We sell science kits to schools, and teachers keep asking for a small two-wheel robot that follows a black line on the floor. It's for 11 to 14 year olds in ordinary classrooms without laptops, so there must be nothing to program, and a pupil should be able to point at what makes each wheel stop. The track is black insulating tape, 18 to 20 mm wide, on white paper or pale tile, with bends of up to 45 degrees. Rooms differ, so the class has to be able to set it for their own floor and light. I'd like at least 0.15 m/s on the straight and an hour of running from a fresh set of batteries. Those must be the zinc-carbon 9 V blocks (6F22) that every corner shop has; how many is up to you.

It has to fit a storage bay 170 mm long, 140 wide and 95 high, ready to run, and weigh less than 400 g. Children will lean on it, so it should take 50 N from a hand anywhere between the wheels. They will also pull the wiring apart and push it back wrongly, and that mustn't burn anything out. The teacher needs to stop it with one finger.

We'll make about 2,000 a year. We're a small kit workshop: we can't take on moulds of our own, and the people who put these together work with hand screwdrivers and soldering irons.

# The design

With nothing to program, the steering rule has to be visible. I put one sensor on each side of the tape and let each sensor run the motor on its own side. Over pale floor the motor runs; over black it stops, and the robot pivots about that wheel until the sensor is clear. A microcontroller would steer more smoothly, but it would hide the rule the class is meant to see. A steered front wheel would need a servo and linkage. Two driven wheels and a fixed skid need neither.

**One deck, nose down**

The bay sets the height. With one deck the robot stands 82 mm high. A second deck over the sensor plugs would need posts of about 20 mm plus its own 3 mm, so about 105 mm, which is over 95. Everything therefore goes on one plate, 132 x 100 x 3 mm, with the batteries above the axle and the motors below.

The skid is an M3 x 25 screw, head down, 94 mm ahead of the axle, with a nut on each side of the plate. A level deck would need more than 50 mm of thin screw. The short one tilts the deck 18.5 degrees, which lowers the sensors by about 34 mm, so their own bent leads reach almost to the floor. The lenses end 6.5 mm above it. The nuts carry spring washers, because acrylic creeps under a clamp.

The plate is acrylic, laser-cut with every hole in the same pass, so 2,000 a year needs no tool. Aluminium would be stiffer, but the boards' solder joints end only 2 mm above the deck, and a bent lead would short on it.

**Drive, and a light nose**

At the 400 g limit, gathering speed at 1.2 m/s² takes 0.4 x 1.2 x 0.038 / 2 = 0.009 N m at each wheel. A stock L-shaped 90:1 gear motor gives 0.09 N m stalled and 75 rpm at 9 V. Two diodes and a fuse leave about 8 V, so 0.078 N m and 65 rpm. On the stock 76 mm wheel that is π x 0.076 x 65 / 60 = 0.26 m/s unloaded. The L shape turns each motor inward under the deck and leaves 15 mm between the terminals for the harness. Gears and plain bearings are inside the bought unit.

The trouble is too much torque. With the tail rests on, I estimate the centre of mass 10 mm ahead of the axle and 47 mm up, so only about 11% of the weight is on the skid. The nose lifts at 9.81 x 10 / 47 = 2.1 m/s², which takes about 0.34 x 2.1 x 0.038 = 0.027 N m from both wheels together, and the motors can give over five times that. So each board raises its motor's voltage over 0.25 s, which should hold the start to about 1.2 m/s².

**Holding the motors square**

The wheel stands 24 mm outside the bracket, so the bracket works in bending. A 50 N hand at the deck's edge puts 50 x 109 / 118 = 46 N on the near wheel. Two tabs, each 10 x 1.5 mm, have a section modulus of 7.5 mm³, so if they share the load evenly the stress is 46 x 24.75 / 7.5 = 152 MPa. That rules out plastic at this thickness and suits S235 steel with its 235 MPa yield. I have the brackets laser-cut, folded, tapped and zinc plated. Tapped holes mean that nobody holds a nut behind a bracket.

Screws alone in 3.4 mm holes could let a motor sit more than a degree askew. Two tongues, 35 mm apart in 3.5 mm holes, hold it within 0.5 degrees.

A hand that presses behind the axle tips the robot back. The furthest back it can press is on the battery snaps, which are 34 mm behind the axle once the robot has tipped. So each motor's two screws also hold a tail rest, a flat plate of the brackets' 1.5 mm steel, between the gear case and the wheel. Its foot hangs 3 mm clear of the floor and lands 43 mm behind the axle. The pair measures 103 mm across, a little more than the deck, so a hand at a rear corner is caught too. One rest carries at most 50 x 34 / 43 = 40 N. At its lower screw the section modulus is 33 mm³ and the foot is 33 mm away, so the stress is 40 x 33 / 33 = 40 MPa.

**Seeing tape and stopping on it**

Each 43 x 24 mm FR4 board carries an infrared emitter and a photodiode with a daylight filter. The pairs are 69 mm apart, so the robot runs straight between touches and weaves a little. I expect about 2 µA over white and 0.2 µA over black; through 1 MΩ that is 2 V against 0.2 V. An LM358 compares it with a trimmer that the pupil sets by screwdriver, and a lamp on each board helps with the setting. The amplifier gives about 40 mA and a stalled motor takes 220 mA, so a MOSFET drives the motor. A second one shorts it over black, because a coasting wheel would carry the sensor past the tape. I estimate 20 mm to stop. At a 45 degree bend that moves the sensor 20 x sin 45° = 14 mm across the tape, less than its 18 mm.

**Batteries and wrong plugs**

Running, the robot draws 2 x (70 + 12 + 4) = 172 mA, which is hard on one zinc-carbon block. Three in parallel give 57 mA each and lie side by side in 78 mm. Each red lead has a Schottky diode, so a fresh battery can't feed a flat one. All three then pass through one rocker switch near the right edge.

The supply and motor plugs differ in pitch, 2.54 and 2.0 mm, and each has a peg that enters a hole beside its own header. The supply plug's peg is 6.8 mm and the motor pins stand 6 mm above the board, so set squarely on the wrong header it stops 0.8 mm short of contact. Out of line, it can join a single motor pin, which makes no circuit. The motor plug can't take the supply pins, which are too thick and too far apart for it. Turned round on its own header, the supply plug does catch 1.7 mm of pin, and there a series diode blocks the reversed supply. Both plugs are slim enough to pass up through the 6.5 mm wire holes.

**Putting it together**

The bracket and the tail rest go on each gear motor first, then the switch snaps into the plate. The drives go up from below, with their tongues in the deck, and are screwed from above. The skid follows, then the stand-offs and boards, and the wheels push on. Foam tape, with holes round the bracket screws, holds the batteries, and the harness goes on last, with the switch off. To change batteries, a pupil pulls the snaps and peels the blocks off; the three are changed as a set. With the batteries off, the bracket screws can be reached through the holes in the tape.

**Against the brief**

Four things aren't in the model that follows yet, and the robot can't be released without them: a second foot on each tail rest, thicker brackets, a fuse in each battery lead, and the boards' MOSFETs, fuse, series diode and slow-start parts.

- Bay of 170 x 140 x 95 mm: met, at 157 x 127 x 82.
- Under 400 g: met. Adding up the pieces, with steel brackets and tail rests, gives about 335 g.
- 0.15 m/s: to be tested. It's about 0.26 unloaded and 0.2 at the 70 mA running current, less what the batteries' own resistance takes.
- One hour: to be tested. It asks 57 mAh of each battery.
- Tape of 18 to 20 mm and bends to 45 degrees: to be tested; it rests on the 20 mm stop.
- Setting for the room: a trimmer on each board; its range is to be tested on real floors.
- Nothing to program, 9 V blocks, one-finger stop: met.
- 50 N between the wheels: missed at the deck's edges ahead of the axle, to be tested elsewhere. The bracket sees 152 MPa if its tabs share the load evenly, the acetal shaft about 46 x 7 / 10 = 32 MPa at its flats and the deck about 25 x 59 / 57 = 26 MPa, all within the usual strengths. Behind the axle the tail rests catch the robot, 9 mm further back than the hand. There a rest sees 40 MPa and the deck about 50 x 21 / 50 = 21 MPa. The bracket sees more than its 152: the foot is 33 mm behind it, so the front tab takes nearly all the load of rest and wheel, and (40 x 16.5 + 7 x 24.75) / 3.75 = 222 MPa is only just under its yield. That's too close on an estimated share, so the brackets need thicker steel, with the tongue holes to suit; 2 mm would bring it to about 125 MPa. Ahead of the axle nothing catches the robot yet. The one skid is in the middle, so at the deck's edge the line from wheel to skid is only 88 x 9 / 59 = 13 mm ahead of the axle. The robot's weight adds about 5 mm, and a 50 N hand further forward tips it on to a sensor. So each tail rest needs a second foot, about as far ahead of the axle as the first is behind it, that lands before a lens does. Its shape and strength have to be worked out.
- Wrong plugs: missed until the battery leads have their fuses, because stronger batteries could burn a shorted lead. The pegs and pins keep a swapped plug from making a circuit. A supply plug turned round relies on the series diode, which is to be tested. Nothing keys left against right, so crossed motor plugs would steer the robot off the line without harm.
- No moulds: met.
- Screwdrivers and soldering irons only: missed, because the skid's two nuts need a 5.5 mm spanner and the harness's terminals a crimping tool. The harness has to be bought ready crimped, and the workshop has yet to say whether it can add the spanner.

The weak spots are my own trades. The nose is light, and the robot tips back on to its tail rests on a slope of about 12 degrees. A sideways knock can bend a rest on to its tyre, 3 mm away, so the rest must be made stiffer when it gets its second foot. A 100 N push at the deck's edge, or little more than 50 N on an outer battery snap, would take a bracket past its yield. A sideways push of 10 N on a rim loads the plastic shaft harder than the hand does, though a free robot slides at about 3 N. The boards lie ahead of the wheels, outside the area that has to take the 50 N hand. They are held only at their rear edge and shouldn't be leaned on, because a hand there also tips the robot on to a sensor. The room on them for their MOSFETs, fuse, series diode and slow-start parts is still to be proved. A stalled motor draws 0.22 A and may not trip its 0.42 A fuse, so a smaller one has to be found that carries the 70 mA running current and trips on a stall. The harness ahead of the boards has no fuse, so only the zinc-carbon batteries' own resistance limits a short there, and stronger types must stay out. A class will fit them all the same, so each red battery lead must get a resettable fuse close to its snap. Its rating has to be worked out and tested with alkaline and rechargeable blocks, and it will cost the motors a little voltage.

design.py (build123d, millimetres) builds the pieces and their assembly, and ends with product, the parts list, where each made piece names the folder of its shop programs. Its other words: bodies: what moves as one, the first standing still; joins: how the copies of a body hold; joints: a tree, each at 0 in the pose drawn; holds_by: the pair that keeps a setting, or hand, or load; rolls: how it runs on the floor; cables: drawn only; order: each copy with the way it comes from, and how far; show: about six seconds of the product at work; along: threaded on before the wire is fixed; yearly: how many are made in a year; spec: the ratings, loads, sizes and flows of such a product; drives: what moves each axis. Part 1 of 2:

FILE: design.py
"""Two-wheel line follower: an acrylic deck, two L-shaped gear motors, two infrared boards and three 9 V batteries."""
import math

from build123d import *


# ---- Deck. x runs forward from the axle, y to the left, z up from the top of the plate.
PLATE_T, PLATE_W, PLATE_CORNER = 3, 100, 1.5
PLATE_FRONT = 101.5
PLATE_LENGTH = 132
AXLE_DROP = 15.5
WIRE_HOLE_X, WIRE_HOLE_PITCH, MIDDLE_HOLE_D, WIRE_HOLE_D = 42, 10, 5, 6.5
SWITCH_AT = (48, -33)
SKID_X, SKID_LENGTH, SKID_PROUD = 94, 25, 3
BOARD_X, BOARD_Y = 83.5, 34.5
SPACER_D, SPACER_H = 6, 3  # snap-in stand-offs lift the boards clear of their solder joints
SPACER_SHANK, SPACER_PLAY, SPACER_LEGS, SPACER_SLIT, SPACER_BARB = 4.2, 0.2, 6.5, 1.4, 0.4  # square, so that it doesn't turn with the screw
SPACER_HOLE, SPACER_CORNER = SPACER_SHANK + SPACER_PLAY, 0.6

# ---- Fasteners
M3, M3_PITCH, M3_CORE, M3_CLEAR, M3_CLOSE = 3, 0.5, 2.5, 3.4, 3.2
NUT_AF, NUT_H, WASHER_D, WASHER_T = 5.5, 2.4, 7, 0.5  # M3 combi nut; its captive spring washer keeps it tight as the acrylic creeps
TRUSS_D, TRUSS_H, TRUSS_RIM = 6.9, 1.9, 0.4  # JIS B 1111 truss head M3
MOTOR_SCREW, BRACKET_SCREW = 20, 6
BOARD_SCREW_D, BOARD_SCREW, BOARD_SCREW_PITCH, BOARD_SCREW_PILOT = 2.9, 9.5, 1.1, 2.3  # ISO 1478 ST2.9

# ---- Wheel, a stock part for BO gear motors. z points outward from the middle of the tyre.
WHEEL_Y, WHEEL_R, WHEEL_W = 59, 38, 9
RIBS, RIB_H, RIB_ROOT, RIB_TOP = 30, 0.8, 4, 2.2
RIM_R, RIM_WALL = 31.5, 1.8
BEAD_H, BEAD_W = 0.25, 2  # keeps the tyre on the rim
WEB_FACE, WEB_T, COVE_R = 2.3, 2.6, 26
WEB_HOLES, WEB_HOLE_D, WEB_HOLE_R = 8, 7.5, 18.5
COLLAR_D, COLLAR_H = 10, 2  # round each hole, on the inner side
DOME_R, DOME_TOP, DIMPLE_D, DIMPLE_DEPTH, CENTRE_HOLE_D = 9.5, 4.5, 5.5, 0.6, 2
HUB_BOSS_D, HUB_PLAY = 9, 0.2
GRIP_R, GRIP_L, GRIP_CRUSH = 0.4, 3, 0.08  # three short ribs in the socket: the wheel goes on and comes off with about 35 N
WHEEL_TURN = {-1: 16, 1: -55}

# ---- Gear motor, a stock L-shaped BO unit. z points outward from the inner face of the cover, x forward from the output shaft.
MOTOR_Y = 35
CASE_REAR, CASE_FRONT, CASE_H, CASE_W = -11.5, 30, 23, 15
CASE_WALL, CASE_CORNER, SEAM = 1.2, 1.5, CASE_W / 2
DRAFT = 0.6
MOUNT_X, MOUNT_PITCH = -8, 17.5  # two M3 holes of the BO pattern
CLOSE_X, CLOSE_PITCH, CLOSE_HEAD_D, CLOSE_SINK = 26.5, 16, 4.2, 2  # the sunk screws that close the case
PILOT_D, PILOT_H, PILOT_PLAY = 5, 1.5, 0.2  # a boss on the cover, in line with the shaft
PEG_X, PEG_D, PEG_H, JOURNAL_BOSS_D, JOURNAL_BOSS_H, JOURNAL_PLAY = 11, 4, 2, 8, 1.5, 0.1
SHAFT_D, SHAFT_FLATS, SHAFT_SEAT, SHAFT_END = 5.4, 3.7, 17, 25.5  # BO motor shaft with two flats
CAN_X, CAN_D, CAN_FLATS, CAN_LENGTH, CAP_LENGTH, CAN_WALL = 21, 20, 15, 20, 5, 0.6  # size 130 motor
NOTCH_W, NOTCH_L, CLAW_W, CLAW_L, CLAW_PITCH = 3, 2.5, 1.2, 1.5, 5.5  # the end cap is keyed to the can and held by its claws
TAIL_D, TAIL_H, TERMINAL_Y, TERMINAL_H = 10, 2, 7.8, 2.5
SOCKET_DEPTH, SOCKET_PLAY = 11, 0.1
SOCKET_HALF = CAN_FLATS / 2 + SOCKET_PLAY + CASE_WALL
LUG_W, LUG_OUT, LUG_Z, LUG_LENGTH = 4, 0.8, -7, 2.5
STRAP_W, STRAP_T, STRAP_BEND, STRAP_END, STRAP_WINDOW, STRAP_HOLE_D = 14, 1, 1.5, -4, (4.6, 3.5), TAIL_D + 0.4
MOTOR_BACK = -CAN_LENGTH - CAP_LENGTH
HUB_Z = WHEEL_Y - MOTOR_Y  # the middle of the wheel

# ---- Motor bracket
BRACKET_T, BRACKET_BEND, BRACKET_TOE = 1.5, 1.5, 4
TAB_PITCH, TAB_W, TAB_REACH, TAB_HOLE, RELIEF_W, RELIEF_DEPTH = 19, 10, 13, 8.5, 1.5, 4.5
TONGUE_W, TONGUE_H, TONGUE_LEAD, TONGUE_HOLE_D = 3, 2.5, 0.5, 3.5  # a tongue at each end stands in a hole of the deck, and sets the axle square
TONGUE_PITCH = TAB_PITCH + TAB_W + 2 * RELIEF_W + TONGUE_W
BRACKET_TOP = AXLE_DROP - PLATE_T
BRACKET_SHOULDER = 6

# ---- Tail rest, a flat plate under the heads of the motor screws. Its foot is placed from the output shaft, 3 clear of the floor.
REST_T, REST_EDGE, REST_FOOT = 1.5, 3.5, (-33, -44)

# ---- Batteries and their tape. Body and snap studs to IEC 60086 6F22.
BATTERY_L, BATTERY_W, BATTERY_H, BATTERY_CORNER, BATTERY_FRONT = 46, 26, 17, 2.5, 12
CRIMP_W, CRIMP_DEPTH, JACKET_T = 1.1, 0.6, 0.5
STUD_PITCH, STUD_H, PLUS_D, MINUS_D = 12.7, 2.5, 5.7, 8.2
SNAP_L, SNAP_W, SNAP_T, SNAP_LIFT = 25, 13, 3, 3
TAPE_L, TAPE_W, TAPE_T, TAPE_HOLE_D = 76, 18, 3, 7.5

# ---- Rocker switch KCD1-101. z = 0 is the panel, its long side lies along y.
BEZEL, BEZEL_T, SWITCH_BODY, SWITCH_DEPTH = (15, 21), 2, (12.8, 19), 11
CUT_OUT = (13, 19.8)  # KCD1-101 in a panel of 2 to 3
CATCH_W, CATCH_STEP, CATCH_RISE = 6, 0.2, 0.3  # stepped spring arms take up the spread of the sheet, 2.7 to 3.3
ROCKER_W, ROCKER_R, ROCKER_PIVOT, ROCKER_TILT = 9.4, 7.8, 0.5, 18
SPADE_W, SPADE_T, SPADE_H, SPADE_YS = 4.8, 0.8, 6, (0, 7)  # 4.8 mm tabs, DIN 46244
RECEPTACLE_GRIP, RECEPTACLE_L = 5.5, 9

# ---- Sensor board. x forward and y to the left from its middle, underside at z = 0.
BOARD_L, BOARD_W, BOARD_T, BOARD_CORNER = 43, 24, 1.6, 0.5
BOARD_HOLES = [(-17.5, -8), (-17.5, 8)]
GRID, LEAD_D, LEAD_OUT = 2.54, 0.5, 1
CHIP_AT, TRIMMER_AT, LAMP_AT = (-0.4, 4.2), (-0.5, -6), (-8, -8.6)
RESISTORS_AT = [(-8.4, -1.1), (8.4, 1.5), (11.6, 1.5)]
SUPPLY_AT, MOTOR_AT = (-12, 1.3), (-7.5, 7.2)
PHOTODIODE_AT, EMITTER_AT = (16, -2.8), (16, 2.8)
PAIR = [(0, -GRID / 2), (0, GRID / 2)]
RESISTOR_LEADS = [(0, -1.5 * GRID), (0, 1.5 * GRID)]
CHIP_LEADS = [(x * 1.5 * GRID, (k - 1.5) * GRID) for x in (-1, 1) for k in range(4)]  # DIP-8
TRIMMER_LEADS = [(-2.5, -2.5), (2.5, 0), (-2.5, 2.5)]  # RM-065
SMALL_DRILL, LAMP_DRILL, LARGE_DRILL, KEY_DRILL = 0.8, 0.9, 1, 1.8
SUPPLY_PIN, SUPPLY_PIN_TOP, SUPPLY_WAY = 0.64, 8.5, 1.6  # 2.54 pin header and crimp housing
MOTOR_GRID, MOTOR_PIN, MOTOR_PIN_TOP, MOTOR_WAY = 2, 0.5, 6, 1.4  # 2.0 pin header and crimp housing: closer and shorter pins than the supply's, so that the plugs can't be swapped
MOTOR_PAIR = [(0, -MOTOR_GRID / 2), (0, MOTOR_GRID / 2)]
# Each plug has a peg that passes a hole beside its own header. Turned round, or on the other header, it doesn't seat; both pegs are longer than the motor's pins
KEY_PEG_D, KEY_PEG_OUT, SUPPLY_PEG_L, MOTOR_PEG_L = 1.5, 2.2, 6.8, 6.3
SUPPLY_KEY, MOTOR_KEY = (-KEY_PEG_OUT, -GRID / 2), (-KEY_PEG_OUT, MOTOR_GRID / 2)
KEY_HOLES = [(x + u, y + v) for (x, y), (u, v) in ((SUPPLY_AT, SUPPLY_KEY), (MOTOR_AT, MOTOR_KEY))]
DRILLING = [(CHIP_AT, CHIP_LEADS, SMALL_DRILL), (TRIMMER_AT, TRIMMER_LEADS, LARGE_DRILL),
            *[(at, RESISTOR_LEADS, SMALL_DRILL) for at in RESISTORS_AT],
            *[(at, PAIR, LAMP_DRILL) for at in (LAMP_AT, PHOTODIODE_AT, EMITTER_AT)],
            (SUPPLY_AT, PAIR, LARGE_DRILL), (MOTOR_AT, MOTOR_PAIR, SMALL_DRILL)]
LENS_D, LENS_H, LENS_FLANGE = 3, 5.2, 3.8  # T-1 package
LENS_REACH, LENS_DROP, LEAD_RISE, LAMP_LIFT = 7, 12.5, 1, 1
TRIMMER_W, TRIMMER_LIFT, TRIMMER_T, KNOB_D, KNOB_H = 6.8, 3.2, 2.6, 6.2, 1.8
PLUG_H = 12
LEAD_END, TRIMMER_TOP = -BOARD_T - LEAD_OUT, TRIMMER_LIFT + TRIMMER_T

# ---- Harness
WIRE_D = 1.2
SLEEVE_D, SLEEVE_L, SLEEVE_NECK = 4, 14, 2  # heat-shrink over the diode in each red lead and over the splice of the black ones
CLIP_X, CLIP_BASE, CLIP_W, CLIP_WALL = -8, (13, 20), 8, 1  # grips the four sleeves, and so takes the pull on the battery leads
SLEEVE_Z = -PLATE_T - CLIP_WALL - SLEEVE_D / 2
*DIODE_YS, SPLICE_Y = [(k - 1.5) * SLEEVE_D for k in range(4)]

# ---- Stance: the skid is short, so the deck slopes down to the nose.
DOME_RADIUS = ((TRUSS_D / 2) ** 2 + (TRUSS_H - TRUSS_RIM) ** 2) / (2 * (TRUSS_H - TRUSS_RIM))
DOME_BELOW_AXLE = SKID_LENGTH - SKID_PROUD + TRUSS_H - DOME_RADIUS - AXLE_DROP
PITCH = math.degrees(math.asin((WHEEL_R - DOME_RADIUS) / math.hypot(SKID_X, DOME_BELOW_AXLE)) - math.atan2(DOME_BELOW_AXLE, SKID_X))

SIDES = (-1, 1)  # right, left
UP = (Align.CENTER, Align.CENTER, Align.MIN)
DOWN = (Align.CENTER, Align.CENTER, Align.MAX)
MOUNT_HOLES = [(MOUNT_X, s * MOUNT_PITCH / 2) for s in SIDES]
CLOSE_HOLES = [(CLOSE_X, s * CLOSE_PITCH / 2) for s in SIDES]
TAB_Y = MOTOR_Y - TAB_HOLE
TAB_HOLES = [(MOUNT_X + k * TAB_PITCH / 2, s * TAB_Y) for s in SIDES for k in (-1, 1)]
TONGUE_HOLES = [(MOUNT_X + k * TONGUE_PITCH / 2, s * (MOTOR_Y - BRACKET_T / 2)) for s in SIDES for k in (-1, 1)]
DECK_BOARD_HOLES = [(BOARD_X + x, s * BOARD_Y + y) for s in SIDES for x, y in BOARD_HOLES]
WIRE_HOLES = [((WIRE_HOLE_X, k * WIRE_HOLE_PITCH), WIRE_HOLE_D if k else MIDDLE_HOLE_D) for k in (-1, 0, 1)]


def polar(radius, degrees):
    return radius * math.cos(math.radians(degrees)), radius * math.sin(math.radians(degrees))


def level(z):
    return Plane.XY.offset(z)


# ---------------------------------------------------------------- deck
def make_plate():
    with BuildPart() as plate:
        with BuildSketch():
            with Locations((PLATE_FRONT - PLATE_LENGTH / 2, 0)):
                RectangleRounded(PLATE_LENGTH, PLATE_W, PLATE_CORNER)
            with Locations(SWITCH_AT):
                RectangleRounded(*CUT_OUT, 0.5, mode=Mode.SUBTRACT)
            for at, d in WIRE_HOLES:
                with Locations(at):
                    Circle(d / 2, mode=Mode.SUBTRACT)
            with Locations((SKID_X, 0), *TAB_HOLES):
                Circle(M3_CLEAR / 2, mode=Mode.SUBTRACT)
            with Locations(*TONGUE_HOLES):
                Circle(TONGUE_HOLE_D / 2, mode=Mode.SUBTRACT)
            with Locations(*DECK_BOARD_HOLES):
                RectangleRounded(SPACER_HOLE, SPACER_HOLE, SPACER_CORNER, mode=Mode.SUBTRACT)
        extrude(amount=-PLATE_T)
    return plate.part


def bracket_leg(top):
    """The upright leg with its two tongues, up to where its two tabs begin. It has a pilot hole for either side of the robot."""
    inner, outer, half = (TAB_PITCH - TAB_W) / 2, (TAB_PITCH + TAB_W) / 2, (TONGUE_PITCH + TONGUE_W) / 2
    root, tip, toe = BRACKET_TOP - RELIEF_DEPTH, BRACKET_TOP + TONGUE_H, -MOUNT_PITCH / 2 - BRACKET_TOE
    side = [(BRACKET_TOE, toe), (half, BRACKET_SHOULDER), (half, tip), (half - TONGUE_W, tip), (half - TONGUE_W, root), (outer, root), (outer, top),
            (inner, top), (inner, root), (inner - RELIEF_W, root), (inner - RELIEF_W, BRACKET_TOP)]
    with BuildSketch() as leg:
        Polygon(*side, *[(-x, y) for x, y in reversed(side)], align=None)
        for height, radius in ((toe, 2.5), (BRACKET_SHOULDER, 2), (root, 0.5), (BRACKET_TOP, 1)):
            fillet(leg.vertices().filter_by(lambda v: abs(v.Y - height) < 0.01), radius)
        chamfer(leg.vertices().filter_by(lambda v: abs(v.Y - tip) < 0.01), TONGUE_LEAD)
        with GridLocations(-2 * MOUNT_X, 0, 2, 1):
            Circle((PILOT_D + PILOT_PLAY) / 2, mode=Mode.SUBTRACT)
    return leg.sketch


def make_bracket():
    """All four screw holes are tapped M3."""
    outer = BRACKET_BEND + BRACKET_T
    with BuildPart() as bracket:
        extrude(bracket_leg(BRACKET_TOP - outer), amount=BRACKET_T)
        with GridLocations(0, MOUNT_PITCH, 1, 2):
            Hole(M3 / 2)
        for x in (-TAB_PITCH / 2, TAB_PITCH / 2):
            with BuildSketch(Plane.YZ.offset(x)):
                with Locations((BRACKET_TOP - outer, outer)):
                    Circle(outer)
                    Circle(BRACKET_BEND, mode=Mode.SUBTRACT)
                    Rectangle(outer, outer, align=(Align.MIN, Align.MAX), mode=Mode.INTERSECT)
            extrude(amount=TAB_W / 2, both=True)
            with BuildSketch(Plane.XZ.offset(-BRACKET_TOP)) as tab:
                with Locations((x, outer)):
                    Rectangle(TAB_W, TAB_REACH - outer, align=(Align.CENTER, Align.MIN))
                fillet(tab.vertices().group_by(Axis.Y)[-1], 2)
                with Locations((x, TAB_HOLE)):
                    Circle(M3 / 2, mode=Mode.SUBTRACT)
            extrude(amount=BRACKET_T)
    return bracket.part


def make_tail_rest():
    """It catches the robot when a hand presses behind the axle. Turned over, it serves the other side."""
    with BuildPart() as rest:
        with BuildSketch():
            Polygon(*MOUNT_HOLES, REST_FOOT, align=None)
            offset(amount=REST_EDGE)
            with Locations(*MOUNT_HOLES):
                Circle(M3_CLEAR / 2, mode=Mode.SUBTRACT)
        extrude(amount=REST_T / 2, both=True)
    return rest.part


def make_tape():
    with BuildPart() as tape:
        with BuildSketch():
            RectangleRounded(TAPE_W, TAPE_L, 0.5)
            with GridLocations(0, 2 * TAB_Y, 1, 2):  # clear the bracket screws
                Circle(TAPE_HOLE_D / 2, mode=Mode.SUBTRACT)
        extrude(amount=TAPE_T)
    return tape.part


# ---------------------------------------------------------------- bought: wheel
def flatted(diameter, flats, turn=0):
    """A circle with two flats; they face along x unless turned."""
    with BuildSketch() as outline:
        Circle(diameter / 2)
        Rectangle(flats, diameter + 1, rotation=turn, mode=Mode.INTERSECT)
    return outline.sketch


def rim_line():
    """The seat between hub and tyre, from the inner side to the outer, with its bead."""
    return [(RIM_R, -WHEEL_W / 2), (RIM_R, -BEAD_W / 2), (RIM_R + BEAD_H, -BEAD_W / 4), (RIM_R + BEAD_H, BEAD_W / 4), (RIM_R, BEAD_W / 2), (RIM_R, WHEEL_W / 2)]


def make_hub():
    side, inner, back = WHEEL_W / 2, RIM_R - RIM_WALL, WEB_FACE - WEB_T
    seat, floor, dimple = SHAFT_SEAT - HUB_Z, SHAFT_END - HUB_Z + 0.3, DOME_TOP - DIMPLE_DEPTH
    with BuildPart() as hub:
        with BuildSketch(Plane.XZ) as half:
            with BuildLine():
                Polyline((0, DOME_TOP - DIMPLE_DEPTH), (0, seat), (HUB_BOSS_D / 2, seat), (HUB_BOSS_D / 2 + 0.15, back), (inner - 0.1, back), (inner, -side),
                         *rim_line(), (inner + 0.1, side), (inner, side - 0.7))
                RadiusArc((inner, side - 0.7), (COVE_R, WEB_FACE), 5.5)
                Line((COVE_R, WEB_FACE), (DOME_R, WEB_FACE))
                RadiusArc((DOME_R, WEB_FACE), (DIMPLE_D / 2 + 0.3, DOME_TOP), -11)
                Polyline((DIMPLE_D / 2 + 0.3, DOME_TOP), (DIMPLE_D / 2 - 0.2, dimple), (0, dimple))
            make_face()
            fillet(half.vertices().filter_by(lambda v: abs(v.Y - back) < 0.01), 1)
            fillet(half.vertices().filter_by(lambda v: abs(v.X - DOME_R) < 0.01), 3)
            fillet(half.vertices().filter_by(lambda v: abs(abs(v.Y) - side) < 0.01), 0.4)
        revolve(axis=Axis.Z)
        with BuildSketch(level(seat)):
            add(flatted(SHAFT_D + HUB_PLAY, SHAFT_FLATS + HUB_PLAY, 90))
        extrude(amount=floor - seat, mode=Mode.SUBTRACT)
        ribs = [polar(across / 2 - GRIP_CRUSH + GRIP_R, turn) for across, turn in ((SHAFT_FLATS, 90), (SHAFT_D, 210), (SHAFT_D, 330))]
        with Locations(*[(x, y, floor - GRIP_L) for x, y in ribs]):  # one on a flat and two on the round, each with a lead-in
            Cylinder(GRIP_R, GRIP_L, align=UP)
            Cone(GRIP_R / 4, GRIP_R, 2 * GRIP_R, align=DOWN)
        with BuildSketch(level(seat)):  # lead-in
            add(flatted(SHAFT_D + 0.8, SHAFT_FLATS + 0.8, 90))
        extrude(amount=0.8, taper=30, mode=Mode.SUBTRACT)
        Cylinder(CENTRE_HOLE_D / 2, 2 * WHEEL_W, mode=Mode.SUBTRACT)
        with BuildSketch(level(back)):
            with PolarLocations(WEB_HOLE_R, WEB_HOLES):
                Circle(COLLAR_D / 2)
        extrude(amount=-COLLAR_H, taper=3)
        with PolarLocations(WEB_HOLE_R, WEB_HOLES):
            Cylinder(WEB_HOLE_D / 2, WHEEL_W, mode=Mode.SUBTRACT)
    return hub.part


def make_tyre():
    base = WHEEL_R - RIB_H
    top, root = math.degrees(RIB_TOP / 2 / WHEEL_R), math.degrees(RIB_ROOT / 2 / base)
    with BuildPart() as tyre:
        with BuildSketch():
            with BuildLine():
                for k in range(RIBS):
                    a, b = 360 * k / RIBS, 360 * (k + 1) / RIBS
                    Line(polar(base, a - root), polar(WHEEL_R, a - top))
                    ThreePointArc(polar(WHEEL_R, a - top), polar(WHEEL_R, a), polar(WHEEL_R, a + top))
                    Line(polar(WHEEL_R, a + top), polar(base, a + root))
                    ThreePointArc(polar(base, a + root), polar(base, (a + b) / 2), polar(base, b - root))
            make_face()
        extrude(amount=WHEEL_W / 2, both=True)
        with BuildSketch(Plane.XZ):
            Polygon((0, -WHEEL_W / 2), *rim_line(), (0, WHEEL_W / 2), align=None)
        revolve(axis=Axis.Z, mode=Mode.SUBTRACT)
    return tyre.part


# ---------------------------------------------------------------- bought: gear motor; its gears and rotor are left out
def case_half(face):
    """What both halves share: a drafted block from the seam to one face, with the two mounting holes and the shaft's journal."""
    with BuildPart() as half:
        with BuildSketch(level(SEAM)):
            with Locations(((CASE_FRONT + CASE_REAR) / 2, 0)):
                RectangleRounded(CASE_FRONT - CASE_REAR, CASE_H, CASE_CORNER)
        extrude(amount=face - SEAM, taper=DRAFT)
        chamfer(half.edges().filter_by_position(Axis.Z, SEAM - 0.01, SEAM + 0.01), 0.2)
        with Locations(*MOUNT_HOLES):
            Cylinder(M3_CLOSE / 2, CASE_W, align=UP, mode=Mode.SUBTRACT)
        with Locations((0, 0, CASE_WALL)):
            Cylinder((SHAFT_D + JOURNAL_PLAY) / 2, CASE_W, align=UP, mode=Mode.SUBTRACT)
    return half.part


def make_case():
    """The outer half, with the boss round the output shaft, a peg and the heads of the unit's own two screws."""
    half, head = case_half(CASE_W), screw(CLOSE_HEAD_D / 2, 1, CLOSE_HEAD_D, CLOSE_SINK - 0.2, 1, 2.2)
    with BuildPart() as case:
        add(half)
        fillet(case.faces().sort_by(Axis.Z)[-1].outer_wire().edges(), 0.6)
        with BuildSketch(level(CASE_W)):
            Circle(JOURNAL_BOSS_D / 2)
            Circle((SHAFT_D + JOURNAL_PLAY) / 2, mode=Mode.SUBTRACT)
        extrude(amount=JOURNAL_BOSS_H)
        with Locations((PEG_X, 0, CASE_W)):
            Cylinder(PEG_D / 2, PEG_H, align=UP)
        chamfer(case.faces().sort_by(Axis.Z)[-1].edges(), 0.3)
        with Locations(*[(x, y, CASE_W - CLOSE_SINK) for x, y in CLOSE_HOLES]):
            Cylinder(CLOSE_HEAD_D / 2 + 0.2, CLOSE_SINK, align=UP, mode=Mode.SUBTRACT)
            add(head)
    return case.part


def make_cover():
    """The inner half, with the pilot for the bracket, and the motor's socket with a lug for the strap on each flat."""
    half = case_half(0)
    with BuildPart() as cover:
        add(half)
        Cylinder(PILOT_D / 2, PILOT_H, align=DOWN)
        chamfer(cover.faces().sort_by(Axis.Z)[0].edges(), 0.3)
        with BuildSketch():
            with Locations((CAN_X, 0)):
                add(flatted(CAN_D + 2 * (SOCKET_PLAY + CASE_WALL), 2 * SOCKET_HALF))
        extrude(amount=-SOCKET_DEPTH, taper=DRAFT)
        with BuildSketch():
            with Locations((CAN_X, 0)):
                add(flatted(CAN_D + 2 * SOCKET_PLAY, CAN_FLATS + 2 * SOCKET_PLAY))
        extrude(amount=-SOCKET_DEPTH, mode=Mode.SUBTRACT)
        with BuildSketch(Plane.XZ):
            for s in SIDES:
                wall, crest = CAN_X + s * (SOCKET_HALF - 0.4), CAN_X + s * (SOCKET_HALF + LUG_OUT)
                with BuildLine():
                    Polyline((wall, LUG_Z), (crest, LUG_Z), (crest, LUG_Z - 1), (wall, LUG_Z - LUG_LENGTH), close=True)
                make_face()
        extrude(amount=LUG_W / 2, both=True)
    return cover.part


def make_output_shaft():
    with BuildPart() as shaft:
        with Locations((0, 0, SHAFT_END)):
            Cylinder(SHAFT_D / 2, SHAFT_END - CASE_WALL - JOURNAL_PLAY, align=DOWN)
        with BuildSketch(level(SHAFT_SEAT)):  # two flats
            with GridLocations(0, SHAFT_FLATS + SHAFT_D, 1, 2):
                Rectangle(SHAFT_D, SHAFT_D)
        extrude(amount=SHAFT_END - SHAFT_SEAT, mode=Mode.SUBTRACT)
        chamfer(shaft.faces().sort_by(Axis.Z)[-1].edges(), 0.3)
        with Locations((0, 0, SHAFT_END)):
            Cylinder(CENTRE_HOLE_D / 2, SHAFT_END - SHAFT_SEAT, align=DOWN, mode=Mode.SUBTRACT)
    return shaft.part


def make_strap():
    """A clear band over the motor's end cap, hooked on the two lugs."""
    with BuildPart() as inside:
        with BuildSketch(level(STRAP_END)):
            Rectangle(2 * SOCKET_HALF, 2 * STRAP_W)
        extrude(amount=MOTOR_BACK - STRAP_END, taper=DRAFT)
        fillet(inside.faces().sort_by(Axis.Z)[0].edges().filter_by(Axis.Y), STRAP_BEND)
    with BuildPart() as strap:
        with BuildSketch(level(STRAP_END)):
            Rectangle(2 * (SOCKET_HALF + STRAP_T), STRAP_W)
        extrude(amount=MOTOR_BACK - STRAP_T - STRAP_END, taper=DRAFT)
        fillet(strap.faces().sort_by(Axis.Z)[0].edges().filter_by(Axis.Y), STRAP_BEND + STRAP_T)
        add(inside.part, mode=Mode.SUBTRACT)
        with Locations((0, 0, LUG_Z)):
            Box(CAN_D + 5, *STRAP_WINDOW, align=DOWN, mode=Mode.SUBTRACT)
        with Locations((0, 0, MOTOR_BACK)):
            Cylinder(STRAP_HOLE_D / 2, STRAP_T, align=DOWN, mode=Mode.SUBTRACT)
    return strap.part


def can_wall(width, *xs):
    """Strips of the can's wall on both of its round sides."""
    with BuildSketch() as strips:
        with Locations(*[(x, 0) for x in xs]):
            Rectangle(width, CAN_D + 1)
        Circle(CAN_D / 2, mode=Mode.INTERSECT)
        Circle(CAN_D / 2 - CAN_WALL, mode=Mode.SUBTRACT)
    return level(-CAN_LENGTH) * strips.sketch


def make_motor_can():
    with BuildPart() as can:
        extrude(flatted(CAN_D, CAN_FLATS), amount=-CAN_LENGTH)
        fillet(can.faces().sort_by(Axis.Z)[-1].edges(), 0.6)
        extrude(can_wall(NOTCH_W, 0), amount=NOTCH_L, mode=Mode.SUBTRACT)
        extrude(can_wall(CLAW_W, -CLAW_PITCH / 2, CLAW_PITCH / 2), amount=-CLAW_L)
    return can.part


def make_motor_cap():
    with BuildPart() as cap:
        extrude(level(-CAN_LENGTH) * flatted(CAN_D, CAN_FLATS), amount=-CAP_LENGTH)
        fillet(cap.faces().sort_by(Axis.Z)[0].edges(), 0.4)
        extrude(can_wall(NOTCH_W, 0), amount=NOTCH_L)
        extrude(can_wall(CLAW_W + 0.2, -CLAW_PITCH / 2, CLAW_PITCH / 2), amount=-CAP_LENGTH, mode=Mode.SUBTRACT)
        with Locations((0, 0, MOTOR_BACK)):
            Cylinder(TAIL_D / 2, TAIL_H, align=DOWN)
            with GridLocations(0, 2 * TERMINAL_Y, 1, 2):
                Box(2, 0.4, TERMINAL_H, align=DOWN)
        with Locations((0, 0, MOTOR_BACK - TAIL_H)):  # the rotor's rear bearing
            Cylinder(1, 0.5, align=UP, mode=Mode.SUBTRACT)
    return cap.part


# ---------------------------------------------------------------- bought: supply
def battery_section(inset):
    with BuildSketch() as section:
        RectangleRounded(BATTERY_H - 2 * inset, BATTERY_W - 2 * inset, BATTERY_CORNER - inset)
    return section.sketch


def make_battery_jacket():
    """The steel jacket, crimped over both end plates; along z from the terminal end down."""
    with BuildPart() as jacket:
        extrude(battery_section(0), amount=-BATTERY_L)
        fillet(jacket.edges().filter_by(Plane.XY), CRIMP_DEPTH)
        extrude(battery_section(CRIMP_W), amount=-BATTERY_L, mode=Mode.SUBTRACT)
        extrude(level(-CRIMP_DEPTH) * battery_section(JACKET_T), amount=2 * CRIMP_DEPTH - BATTERY_L, mode=Mode.SUBTRACT)
    return jacket.part


def make_battery():
    """The stack of flat cells between its base plate and its terminal plate; plus is on -y."""
    with BuildPart() as battery:
        extrude(level(-CRIMP_DEPTH) * battery_section(JACKET_T), amount=2 * CRIMP_DEPTH - BATTERY_L)
        with BuildSketch(level(-CRIMP_DEPTH)):
            with Locations((0, -STUD_PITCH / 2)):
                Circle(PLUS_D / 2)
            with Locations((0, STUD_PITCH / 2)):
                Circle(MINUS_D / 2)
                Circle(PLUS_D / 2, mode=Mode.SUBTRACT)
        extrude(amount=STUD_H + CRIMP_DEPTH)
    return battery.part


def make_battery_snap():
    with BuildPart() as snap:
        with BuildSketch(level(SNAP_LIFT)):
            SlotOverall(SNAP_L, SNAP_W, rotation=90)
        extrude(amount=SNAP_T)
        fillet(snap.edges().filter_by(Plane.XY), 0.8)
        with BuildSketch(level(SNAP_LIFT)):
            with Locations((0, STUD_PITCH / 2)):
                Circle(PLUS_D / 2 + 0.02)
            with Locations((0, -STUD_PITCH / 2)):
                Circle(MINUS_D / 2)
                Circle(PLUS_D / 2 - 0.02, mode=Mode.SUBTRACT)
        extrude(amount=-STUD_H)
    return snap.part


def make_switch_body():
    width, length = SWITCH_BODY
    steps = [(CUT_OUT[1] / 2 + (k + out) * CATCH_STEP, -PLATE_T - k * CATCH_RISE) for k in (-1, 0, 1) for out in (0, 1)]
    root, crest = length / 2 - 0.2, steps[-1]
    catch = [(root, -PLATE_T + 2 * CATCH_RISE), (steps[0][0], -PLATE_T + 2 * CATCH_RISE), *steps, (crest[0], crest[1] - CATCH_RISE), (root, -PLATE_T - 5)]
    with BuildPart() as body:
        with BuildSketch():
            RectangleRounded(*BEZEL, 0.8)
        extrude(amount=BEZEL_T)
        chamfer(body.faces().sort_by(Axis.Z)[-1].edges(), 0.5)
        with BuildSketch():
            RectangleRounded(width, length, 0.6)
        extrude(amount=-SWITCH_DEPTH)
        with BuildSketch(Plane.YZ):  # a spring arm at each end catches under the plate
            for s in SIDES:
                with BuildLine():
                    Polyline(*[(s * y, z) for y, z in catch], close=True)
                make_face()
        extrude(amount=CATCH_W / 2, both=True)
        with BuildSketch(Plane.YZ):
            with Locations(*[(s * (length / 2 - 1.25), -2) for s in SIDES]):
                Rectangle(0.9, 7, align=(Align.CENTER, Align.MAX))
            with Locations(*[(s * (length / 2 - 0.4), -2) for s in SIDES]):
                Rectangle(0.8, 0.4, align=(Align.CENTER, Align.MAX))
        extrude(amount=width / 2, both=True, mode=Mode.SUBTRACT)
        with BuildSketch(Plane.YZ):
            with Locations((0, ROCKER_PIVOT)):
                Circle(ROCKER_R + 0.15)
            with Locations((0, -3.5)):
                Rectangle(length, 6, align=(Align.CENTER, Align.MAX), mode=Mode.SUBTRACT)
        extrude(amount=ROCKER_W / 2 + 0.15, both=True, mode=Mode.SUBTRACT)
        with Locations((0, 0, ROCKER_PIVOT)):
            Cylinder(0.85, ROCKER_W + 2.2, rotation=(0, 90, 0), mode=Mode.SUBTRACT)
        with Locations(*[(0, y, -SWITCH_DEPTH) for y in SPADE_YS]):
            Box(SPADE_W, SPADE_T, SPADE_H, align=DOWN)
    return body.part


def make_rocker():
    """About its pivot, drawn half way between off and on."""
    corner, heel = polar(ROCKER_R, 40), polar(ROCKER_R, -12.8)
    with BuildPart() as rocker:
        with BuildSketch(Plane.YZ):
            with BuildLine():
                RadiusArc(heel, corner, -ROCKER_R)
                SagittaArc(corner, (-corner[0], corner[1]), 0.7)
                RadiusArc((-corner[0], corner[1]), (-heel[0], heel[1]), -ROCKER_R)
                Line((-heel[0], heel[1]), heel)
            make_face()
        extrude(amount=ROCKER_W / 2, both=True)
        fillet(rocker.edges().filter_by(Axis.X).group_by(Axis.Z)[-1], 0.4)
        Cylinder(0.8, ROCKER_W + 2, rotation=(0, 90, 0))
    return rocker.part


def make_receptacle():
    """Crimp receptacle for a 4.8 x 0.8 tab, mouth at z = 0."""
    with BuildPart() as receptacle:
        with BuildSketch():
            RectangleRounded(SPADE_W + 0.9, SPADE_T + 1.2, 0.7)
        extrude(amount=-RECEPTACLE_GRIP - 0.5)
        with Locations((0, 0, -RECEPTACLE_GRIP)):
            Cylinder(1.8, RECEPTACLE_L - RECEPTACLE_GRIP, align=DOWN)
        Box(SPADE_W - 0.02, SPADE_T - 0.02, RECEPTACLE_GRIP, align=DOWN, mode=Mode.SUBTRACT)
    return receptacle.part


def plug(pitch, pin, pin_top, lead_way, key, peg_length):
    """Crimp housing for a pin header, with a polarising peg; 5.9 at most over peg and corner, so it passes through a wire hole."""
    with BuildPart() as housing:
        with BuildSketch():
            RectangleRounded(pitch, 2 * pitch, 0.2)
        extrude(amount=PLUG_H)
        with Locations((*key, 0)):
            Box(KEY_PEG_OUT - pitch / 2, KEY_PEG_D, PLUG_H / 2, align=(Align.MIN, Align.CENTER, Align.MIN))
        with Locations((*key, -peg_length)):
            Cylinder(KEY_PEG_D / 2, peg_length + PLUG_H / 2, align=UP)
        chamfer(housing.faces().sort_by(Axis.Z)[0].edges(), 0.3)
        with GridLocations(0, pitch, 1, 2):
            Box(pin - 0.02, pin - 0.02, PLUG_H, align=UP, mode=Mode.SUBTRACT)
            with Locations((0, 0, pin_top - pitch - 0.5)):  # a way for each lead
                Box(lead_way, lead_way, PLUG_H, align=UP, mode=Mode.SUBTRACT)
    return housing.part


def make_supply_plug():
    return plug(GRID, SUPPLY_PIN, SUPPLY_PIN_TOP, SUPPLY_WAY, SUPPLY_KEY, SUPPLY_PEG_L)


def make_motor_plug():
    return plug(MOTOR_GRID, MOTOR_PIN, MOTOR_PIN_TOP, MOTOR_WAY, MOTOR_KEY, MOTOR_PEG_L)


def sleeve(neck_d):
    """Along x, shrunk down on to the leads at both ends; what it covers is left out."""
    with BuildPart() as part:
        Cylinder(SLEEVE_D / 2, SLEEVE_L - 2 * SLEEVE_NECK, rotation=(0, 90, 0))
        with Locations(*[Location((s * (SLEEVE_L - SLEEVE_NECK) / 2, 0, 0), (0, s * 90, 0)) for s in SIDES]):
            Cone(SLEEVE_D / 2, neck_d / 2, SLEEVE_NECK)
    return part.part


def make_diode():
    return sleeve(WIRE_D + 0.8)


def make_splice():
    return sleeve(2 * WIRE_D + 0.8)


def make_cable_clip():
    """Self-adhesive; it hangs from z = 0, and its hooked arm is open toward +y."""
    width, height = 4 * SLEEVE_D - 0.04, SLEEVE_D - 0.04
    with BuildPart() as clip:
        with BuildSketch():
            RectangleRounded(*CLIP_BASE, 1.5)
        extrude(amount=-CLIP_WALL)
        with BuildSketch(Plane.YZ):
            with Locations((0, SLEEVE_Z + PLATE_T)):
                SlotOverall(width + 2 * CLIP_WALL, height + 2 * CLIP_WALL)
                SlotOverall(width, height, mode=Mode.SUBTRACT)
            with Locations((SPLICE_Y, -CLIP_WALL)):
                Rectangle(width, SLEEVE_D * 0.75, align=(Align.MIN, Align.MAX), mode=Mode.SUBTRACT)
        extrude(amount=CLIP_W / 2, both=True)
    return clip.part


# ---------------------------------------------------------------- sensor board; its parts stand on z = 0
def make_board():
    with BuildPart() as board:
        with BuildSketch():
            RectangleRounded(BOARD_L, BOARD_W, BOARD_CORNER)
            with Locations(*BOARD_HOLES):
                Circle(M3_CLOSE / 2, mode=Mode.SUBTRACT)
            with Locations(*KEY_HOLES):
                Circle(KEY_DRILL / 2, mode=Mode.SUBTRACT)
            for (x, y), leads, drill in DRILLING:
                with Locations(*[(x + u, y + v) for u, v in leads]):
                    Circle(drill / 2, mode=Mode.SUBTRACT)
        extrude(amount=BOARD_T)
    return board.part


def lens():
    with BuildPart() as body:
        Cylinder(LENS_D / 2, LENS_H, align=UP)
        fillet(body.edges().sort_by(Axis.Z)[-1], LENS_D / 2 - 0.01)
        Cylinder(LENS_FLANGE / 2, 1, align=UP)
    return body.part


def bent_lead(plane, *points):
    with BuildPart() as lead:
        with BuildLine(plane) as path:
            FilletPolyline(*points, radius=0.7)
        with BuildSketch(Plane(path.line @ 0, z_dir=path.line % 0)):
            Circle(LEAD_D / 2)
        sweep()
    return lead.part


def make_lamp():
    with BuildPart() as lamp:
        with Locations((0, 0, LAMP_LIFT)):
            add(lens())
            with Locations(*PAIR):
                Cylinder(LEAD_D / 2, LAMP_LIFT - LEAD_END, align=DOWN)
    return lamp.part


def make_optic():
    """Emitter or photodiode, looking down past the front edge."""
    with BuildPart() as optic:
        with Locations(Location((LENS_REACH, 0, -LENS_DROP), (180, 0, 0))):
            add(lens())
    return optic.part


def make_optic_lead():
    return bent_lead(Plane.XZ, (0, LEAD_END), (0, LEAD_RISE), (LENS_REACH, LEAD_RISE), (LENS_REACH, -LENS_DROP))


def make_resistor():
    radius, length, reach = 1.15, 5.6, RESISTOR_LEADS[1][1]
    with BuildPart() as resistor:
        with Locations((0, 0, radius)):
            Cylinder(radius - 0.2, length - 1, rotation=(90, 0, 0))
            with GridLocations(0, length - 1.6, 1, 2):
                Cylinder(radius, 1.6, rotation=(90, 0, 0))
        fillet(resistor.edges().filter_by(lambda e: abs(abs(e.center().Y) - length / 2) < 0.01), 0.5)
        add(bent_lead(Plane.YZ, (-reach, LEAD_END), (-reach, radius), (reach, radius), (reach, LEAD_END)))
    return resistor.part


def make_chip():
    with BuildPart() as chip:
        with Locations((0, 0, 0.7)):
            Box(6.4, 9.4, 3.4, align=UP)
        chamfer(chip.faces().sort_by(Axis.Z)[-1].edges(), 0.3)
        with Locations((0, 4.7, 3.4)):
            Cylinder(0.8, 1, align=UP, mode=Mode.SUBTRACT)
        for x, y in CHIP_LEADS:
            with Locations((x, y, 0)):
                Box(0.25, 0.5, -LEAD_END, align=DOWN)
                Box(0.25, 1.4, 2.5, align=UP)
            with Locations((x * 0.9, y, 2.25)):
                Box(abs(x) * 0.2, 1.4, 0.25, align=UP)
    return chip.part


def make_trimmer_body():
    with BuildPart() as body:
        with BuildSketch(level(TRIMMER_LIFT)) as outline:
            Rectangle(TRIMMER_W, TRIMMER_W)
            chamfer(outline.vertices().group_by(Axis.X)[-1], 1.2)
            fillet(outline.vertices(), 0.5)
            Circle(1.05, mode=Mode.SUBTRACT)
        extrude(amount=TRIMMER_T)
        with Locations(*TRIMMER_LEADS):
            Box(0.3, 0.8, -LEAD_END, align=DOWN)
            Box(0.3, 1.6, TRIMMER_LIFT, align=UP)
    return body.part


def make_trimmer_knob():
    with BuildPart() as knob:
        with Locations((0, 0, TRIMMER_TOP)):
            Cylinder(KNOB_D / 2, KNOB_H, align=UP)
        fillet(knob.edges().sort_by(Axis.Z)[-1], 0.5)
        with Locations((0, 0, TRIMMER_TOP + KNOB_H)):
            Box(3.2, 0.7, 1, rotation=(0, 0, 120), align=DOWN, mode=Mode.SUBTRACT)
            Box(1.8, 0.6, 1, rotation=(0, 0, 30), align=DOWN, mode=Mode.SUBTRACT)
        with Locations((0, 0, TRIMMER_LIFT)):
            Cylinder(1.03, TRIMMER_T, align=UP)
            Cylinder(1.6, 0.5, align=DOWN)
    return knob.part


def pin_header(pitch, pin, pin_top):
    with BuildPart() as header:
        Box(pitch, 2 * pitch, pitch, align=UP)
        chamfer(header.edges().filter_by(Axis.Z), 0.3)
        with Locations(*[(0, s * pitch / 2, LEAD_END) for s in SIDES]):
            Box(pin, pin, pin_top - LEAD_END, align=UP)
    return header.part


def make_supply_header():
    return pin_header(GRID, SUPPLY_PIN, SUPPLY_PIN_TOP)


def make_motor_header():
    return pin_header(MOTOR_GRID, MOTOR_PIN, MOTOR_PIN_TOP)


# ---------------------------------------------------------------- bought: fasteners
def screw(d, length, head_d, head_h, rim, recess):
    """Domed head with a cross recess; the shank points to -z."""
    rise = head_h - rim
    with BuildPart() as part:
        with BuildSketch(Plane.XZ):
            with BuildLine():
                Polyline((0, head_h), (0, -length), (d / 2 - 0.3, -length), (d / 2, 0.3 - length), (d / 2, 0), (head_d / 2, 0), (head_d / 2, rim))
                RadiusArc((head_d / 2, rim), (0, head_h), -((head_d / 2) ** 2 + rise ** 2) / (2 * rise))
            make_face()
        revolve(axis=Axis.Z)
        for plane in (Plane.XZ, Plane.YZ):
            with BuildSketch(plane):
                Polygon((-recess / 2, head_h), (-0.3, head_h - recess / 2), (0.3, head_h - recess / 2), (recess / 2, head_h), align=None)
            extrude(amount=recess / 10, both=True, mode=Mode.SUBTRACT)
    return part.part


def truss_screw(length, d=M3):
    return screw(d, length, TRUSS_D, TRUSS_H, TRUSS_RIM, 2.8)


def pan_screw(length):
    return screw(M3, length, 5.6, 2.4, 1.3, 3)  # ISO 7045 M3


def make_nut():
    """The captive washer lies on z = 0, pressed flat."""
    corner, top = NUT_AF / math.sqrt(3), WASHER_T + NUT_H
    with BuildPart() as nut:
        with BuildSketch(Plane.XZ):
            Polygon((0, WASHER_T), (NUT_AF / 2, WASHER_T), (corner + 0.1, WASHER_T + 0.35), (corner + 0.1, top - 0.35), (NUT_AF / 2, top), (0, top), align=None)
        revolve(axis=Axis.Z)
        with BuildSketch():
            RegularPolygon(corner, 6)
        extrude(amount=top, mode=Mode.INTERSECT)
        Cylinder(WASHER_D / 2, WASHER_T, align=UP)
        Hole(M3 / 2)
    return nut.part


def make_spacer():
    """It stands on z = 0. Its two legs snap through the deck, and the board's screw spreads them."""
    leg, barb = SPACER_SHANK / 2, SPACER_HOLE / 2 + SPACER_BARB
    with BuildPart() as spacer:
        Cylinder(SPACER_D / 2, SPACER_H, align=UP)
        with BuildSketch():
            RectangleRounded(SPACER_SHANK, SPACER_SHANK, SPACER_CORNER)
        extrude(amount=-SPACER_LEGS)
        chamfer(spacer.faces().sort_by(Axis.Z)[0].edges(), 0.3)
        with BuildSketch(Plane.YZ):  # sloped catches, which suit the spread of the sheet
            Polygon((leg - 0.1, -SPACER_LEGS + 0.5), (barb, -PLATE_T - SPACER_BARB - 0.4), (barb, -PLATE_T - SPACER_BARB), (leg - 0.1, -PLATE_T + SPACER_PLAY), align=None)
            mirror(about=Plane.YZ)
        extrude(amount=leg - SPACER_CORNER, both=True)
        with Locations((0, 0, SPACER_H / 3)):
            Box(SPACER_D, SPACER_SLIT, SPACER_H + SPACER_LEGS, align=DOWN, mode=Mode.SUBTRACT)
        Hole(BOARD_SCREW_PILOT / 2)
    return spacer.part


# ---------------------------------------------------------------- places
DECK = Pos(0, 0, WHEEL_R) * Rot(0, PITCH, 0) * Pos(0, 0, AXLE_DROP)
OVER = Rot(180, 0, 0)
DRIVE = {s: DECK * Pos(0, s * MOTOR_Y, -AXLE_DROP) * Rot(-90 * s, 0, 0) for s in SIDES}
MOTOR = {s: DRIVE[s] * Pos(CAN_X, 0, 0) for s in SIDES}
BOARD = {s: DECK * Pos(BOARD_X, s * BOARD_Y, SPACER_H) for s in SIDES}
SWITCH = DECK * Pos(*SWITCH_AT, 0)
BATTERIES = [DECK * Pos(BATTERY_FRONT - BATTERY_L, k * BATTERY_W, TAPE_T + BATTERY_H / 2) * Rot(0, -90, 0) for k in (-1, 0, 1)]
RECEPTACLES = [SWITCH * Pos(0, y, RECEPTACLE_GRIP - SWITCH_DEPTH - SPADE_H) for y in SPADE_YS]


def on_board(side, at, z=0):
    return BOARD[side] * Pos(*at, BOARD_T + z)

if __name__ == "__main__":
    plate, bracket, rest, tape, hub, tyre = make_plate(), make_bracket(), make_tail_rest(), make_tape(), make_hub(), make_tyre()
    case, cover, shaft, can, cap, strap = make_case(), make_cover(), make_output_shaft(), make_motor_can(), make_motor_cap(), make_strap()
    battery, jacket, snap, receptacle, diode = make_battery(), make_battery_jacket(), make_battery_snap(), make_receptacle(), make_diode()
    board, lamp, optic, resistor, chip = make_board(), make_lamp(), make_optic(), make_resistor(), make_chip()
    supply_header, motor_header = make_supply_header(), make_motor_header()
    trimmer, knob, lead, spacer = make_trimmer_body(), make_trimmer_knob(), make_optic_lead(), make_spacer()
    supply_plug, motor_plug, nut = make_supply_plug(), make_motor_plug(), make_nut()
    board_screw, motor_screw, bracket_screw = truss_screw(BOARD_SCREW, BOARD_SCREW_D), pan_screw(MOTOR_SCREW), truss_screw(BRACKET_SCREW)
    assembly = Compound(children=[
        DECK * plate,  # Plate-1
        *[DRIVE[s] * Pos(MOUNT_X, 0, 0) * (OVER if s > 0 else Rot(0, 180, 0)) * bracket for s in SIDES],  # Bracket
        *[DECK * Pos(x, y, 0) * bracket_screw for x, y in TAB_HOLES],  # Bracket screw
        *[DRIVE[s] * cover for s in SIDES],  # Gear cover
        *[DRIVE[s] * case for s in SIDES],  # Gear case
        *[DRIVE[s] * Pos(0, 0, CASE_W + REST_T / 2) * Rot(90 * (1 + s), 0, 0) * rest for s in SIDES],  # Tail rest
        *[DRIVE[s] * Pos(x, y, CASE_W + REST_T) * motor_screw for s in SIDES for x, y in MOUNT_HOLES],  # Motor screw
        *[MOTOR[s] * can for s in SIDES],  # Motor can
        *[MOTOR[s] * cap for s in SIDES],  # Motor end cap
        *[MOTOR[s] * strap for s in SIDES],  # Motor strap
        *[DRIVE[s] * Rot(0, 0, WHEEL_TURN[s]) * shaft for s in SIDES],  # Output shaft
        *[DRIVE[s] * Pos(0, 0, HUB_Z) * Rot(0, 0, WHEEL_TURN[s]) * hub for s in SIDES],  # Wheel hub
        *[DRIVE[s] * Pos(0, 0, HUB_Z) * Rot(0, 0, s * (90 - PITCH)) * tyre for s in SIDES],  # Tyre
        DECK * Pos(SKID_X, 0, SKID_PROUD - SKID_LENGTH) * OVER * Rot(0, 0, 45) * truss_screw(SKID_LENGTH),  # Skid screw-1
        *[DECK * Pos(SKID_X, 0, 0) * place * nut for place in (Pos(0, 0, -PLATE_T) * OVER, Pos())],  # Skid nut
        *[BOARD[s] * board for s in SIDES],  # Sensor board
        *[DECK * Pos(x, y, SPACER_H + BOARD_T) * board_screw for x, y in DECK_BOARD_HOLES],  # Board screw
        *[DECK * Pos(x, y, 0) * spacer for x, y in DECK_BOARD_HOLES],  # Spacer
        *[on_board(s, CHIP_AT) * chip for s in SIDES],  # Amplifier
        *[on_board(s, TRIMMER_AT) * trimmer for s in SIDES],  # Trimmer
        *[on_board(s, TRIMMER_AT) * knob for s in SIDES],  # Trimmer rotor
        *[on_board(s, LAMP_AT) * lamp for s in SIDES],  # Indicator LED
        *[on_board(s, RESISTORS_AT[0]) * resistor for s in SIDES],  # Indicator resistor
        *[on_board(s, RESISTORS_AT[1]) * resistor for s in SIDES],  # Photodiode resistor
        *[on_board(s, RESISTORS_AT[2]) * resistor for s in SIDES],  # Emitter resistor
        *[on_board(s, PHOTODIODE_AT) * optic for s in SIDES],  # Photodiode
        *[on_board(s, EMITTER_AT) * optic for s in SIDES],  # Emitter
        *[on_board(s, PHOTODIODE_AT) * Pos(pin) * lead for s in SIDES for pin in PAIR],  # Photodiode lead
        *[on_board(s, EMITTER_AT) * Pos(pin) * lead for s in SIDES for pin in PAIR],  # Emitter lead
        *[on_board(s, SUPPLY_AT) * supply_header for s in SIDES],  # Supply header
        *[on_board(s, MOTOR_AT) * motor_header for s in SIDES],  # Motor header
        SWITCH * make_switch_body(),  # Switch body-1
        SWITCH * Pos(0, 0, ROCKER_PIVOT) * Rot(-ROCKER_TILT, 0, 0) * make_rocker(),  # Switch rocker-1
        *[DECK * Pos(MOUNT_X + k * TAB_PITCH / 2, 0, 0) * tape for k in (-1, 1)],  # Battery tape
        *[place * battery for place in BATTERIES],  # Battery
        *[place * jacket for place in BATTERIES],  # Battery jacket
        *[place * snap for place in BATTERIES],  # Battery snap
        *[place * receptacle for place in RECEPTACLES],  # Receptacle
        *[on_board(s, SUPPLY_AT, GRID) * supply_plug for s in SIDES],  # Supply plug
        *[on_board(s, MOTOR_AT, MOTOR_GRID) * motor_plug for s in SIDES],  # Motor plug
        *[DECK * Pos(CLIP_X, y, SLEEVE_Z) * diode for y in DIODE_YS],  # Battery diode
        DECK * Pos(CLIP_X, SPLICE_Y, SLEEVE_Z) * make_splice(),  # Splice-1
        DECK * Pos(CLIP_X, 0, -PLATE_T) * make_cable_clip(),  # Cable clip-1
    ])


# ---------------------------------------------------------------- product
def point(place, *at):
    return [round(v, 3) for v in (place * Pos(*at)).position]


def way(place, *along):
    return [round(v, 5) for v in ((place * Pos(*along)).position - place.position).normalized()]


def wire(colour, *stations):
    """A lead through stations (x, y, z, direction) on the deck."""
    return {"d": WIRE_D, "finish": f"{colour} plastic", "through": [["chassis", point(DECK, *s[:3]), way(DECK, *s[3])] for s in stations]}


def made(folder, material, finish, **more):
    return {"folder": folder, "material": material, "finish": finish, **more}


def bought(name, finish, material, grams, **more):
    return {"bought": name, "finish": finish, "material": material, "grams": grams, **more}


def fastener(name, grams, start, end, male=True, d=M3, pitch=M3_PITCH):
    return bought(name, "zinc steel", "steel", grams, threads=[{"male": male, "d": d, "pitch": pitch, "from": [0, 0, start], "to": [0, 0, end]}])


NAME, NUMBER = {-1: "right", 1: "left"}, {-1: 1, 1: 2}
GEAR_MOTOR = ["Gear case", "Gear cover", "Motor can", "Motor end cap", "Motor strap", "Output shaft"]
SOLDERED = ["Indicator resistor", "Photodiode resistor", "Emitter resistor", "Amplifier", "Indicator LED", "Trimmer", "Supply header", "Motor header"]
OPTICS = ["Photodiode", "Emitter"]
SLEEVES = ["Battery diode-1", "Battery diode-2", "Battery diode-3", "Splice-1"]
RATED_V, FREE_RPM, FREE_A, STALL_NM, STALL_A = 9, 75, 0.04, 0.09, 0.25  # the gear motor as sold
MOTOR_V = 8  # what two diodes and the fuse leave of the 9 V
SHARE = (STALL_A * MOTOR_V / RATED_V - FREE_A) / (STALL_A - FREE_A)  # 65 rpm and 0.078 N m at the wheel
PEAK_NM, RATED_NM = round(STALL_NM * SHARE, 3), 0.03
MOTOR_NAME = f"BO gear motor, L-shaped, 90:1, {RATED_V} V, {FREE_RPM} rpm, {STALL_NM} N m and {STALL_A} A stalled"
WHEEL_NAME = f"BO motor wheel {2 * WHEEL_R} x {WHEEL_W} with tyre, push-on"
SWITCH_NAME = "rocker switch KCD1-101, 6 A 250 V"
BATTERY_NAME = "9 V battery 6F22, zinc-carbon"
EMITTER_NAME = "infrared LED 3 mm, 940 nm, 1.3 V 20 mA"
PHOTODIODE_NAME = "infrared photodiode 3 mm with daylight filter"
TRIMMER_NAME = "trimmer potentiometer RM-065 10k"
ABOVE, BELOW, AHEAD, BEHIND = way(DECK, 0, 0, 1), way(DECK, 0, 0, -1), way(DECK, 1, 0, 0), way(DECK, -1, 0, 0)


def put(copies, source=None, travel=30, **more):
    return {"put": copies, **({"from": source, "travel": travel} if source else {}), **more}


def one(piece, side):
    return f"{piece}-{NUMBER[side]}"


def two(piece, side):
    return [f"{piece}-{2 * NUMBER[side] - k}" for k in (1, 0)]


def drive_steps(s):
    inward = [0, -s, 0]
    return [
        {"group": f"{NAME[s]} drive", "steps": [
            put([one(part, s) for part in GEAR_MOTOR]), put([one("Bracket", s)], inward),
            put([one("Tail rest", s)], [0, s, 0]), put(two("Motor screw", s), [0, s, 0])]},
        {"group": f"{NAME[s]} sensor", "steps": [
            put([one("Sensor board", s)]),
            *[put([one(part, s), *([one("Trimmer rotor", s)] if part == "Trimmer" else [])], ABOVE) for part in SOLDERED],
            *[put([one(part, s), *two(f"{part} lead", s)], path=[[4 * v for v in ABOVE], [20 * v for v in AHEAD]]) for part in OPTICS]]}]


FORE, RISE, FALL = (1, 0, 0), (0, 0, 1), (0, 0, -1)
SNAP_X, SNAP_Z = BATTERY_FRONT - BATTERY_L - SNAP_LIFT - SNAP_T / 2, TAPE_T + (BATTERY_H - SNAP_W) / 2
CRIMP_Z = RECEPTACLE_GRIP - SWITCH_DEPTH - SPADE_H - RECEPTACLE_L
LAY = 0.7  # half the distance between leads that run side by side
BLACK_SAG = 3
SUPPLY_ARCH, MOTOR_ARCH = 5, 8  # how far the leads arch over their plugs
FEED_Y, LOAD_Y = (SWITCH_AT[1] + y for y in reversed(SPADE_YS))


def from_snap(k, pole):
    """Down behind the rear edge and in to the clip: a red lead to its own diode, a black one to the splice, under the red ones that it crosses."""
    exit_y, end, (u, v) = k * BATTERY_W + pole * LAY, CLIP_X - SLEEVE_L / 2, polar(LAY, 120 * k - 30)
    y, z = (DIODE_YS[k + 1], SLEEVE_Z) if pole < 0 else (SPLICE_Y + u, SLEEVE_Z + v)
    sag, run = BLACK_SAG * (pole > 0 and k < 1), Vector(end - SNAP_X, 1.5 * (y - exit_y)).normalized()
    under = [(end - 6, y - 2 * abs(k), z - sag / 2, (1, run.Y, 0.3))] if sag else []
    return [(SNAP_X, exit_y, SNAP_Z, FALL), (SNAP_X + 7, exit_y + 0.25 * (y - exit_y), SLEEVE_Z - sag, (run.X, run.Y, -0.15)), *under, (end, y, z, FORE)]


def to_switch(k):
    """From a diode, between the two motors, down and up into the receptacle that all three red leads share."""
    y, side, (u, v) = (k - 1) * 2 * LAY, k * 2 * LAY, polar(LAY, 90 - 120 * k)
    return [(CLIP_X + SLEEVE_L / 2, DIODE_YS[k + 1], SLEEVE_Z, FORE), (CAN_X, y, SLEEVE_Z, FORE), (WIRE_HOLE_X - 2, y - 1, CRIMP_Z + 3, (0.7, -0.3, -1)),
            (SWITCH_AT[0] + side, FEED_Y + 8, CRIMP_Z - 7, (0, -1, 0)), (SWITCH_AT[0] + u, FEED_Y + v, CRIMP_Z, RISE)]


def to_plug(side, at, pin, arch):
    """Up through the wire hole on its side and over into one way of a plug."""
    x, y = WIRE_HOLE_X + (LAY if at == SUPPLY_AT else -LAY), side * WIRE_HOLE_PITCH + (2 * pin - 1) * LAY
    pitch = GRID if at == SUPPLY_AT else MOTOR_GRID
    px, py, top = BOARD_X + at[0], side * BOARD_Y + at[1] + (pin - 0.5) * pitch, SPACER_H + BOARD_T + pitch + PLUG_H
    run = Vector(px - x, py - y).normalized()
    return [(x, y, -PLATE_T, RISE), (x, y, 0.5, RISE), (px - 7 * run.X, py - 7 * run.Y, top + arch, tuple(run)),
            (px, py, top, FALL), (px, py, top - 3, FALL)]


def motor_lead(side, pin):
    """Red goes to the upper tag. The left unit lies upside down, so the two motors get opposite poles and both wheels run forward."""
    z = -AXLE_DROP + (1 - 2 * pin) * TERMINAL_Y
    start = (CAN_X + 1, side * (MOTOR_Y + MOTOR_BACK - TERMINAL_H + LAY / 2), z, FORE)
    bend = [] if pin else [(WIRE_HOLE_X - 6.5, side * WIRE_HOLE_PITCH - LAY, z - 0.8, FORE)]
    return wire(("red", "black")[pin], start, *bend, *to_plug(side, MOTOR_AT, pin, MOTOR_ARCH))
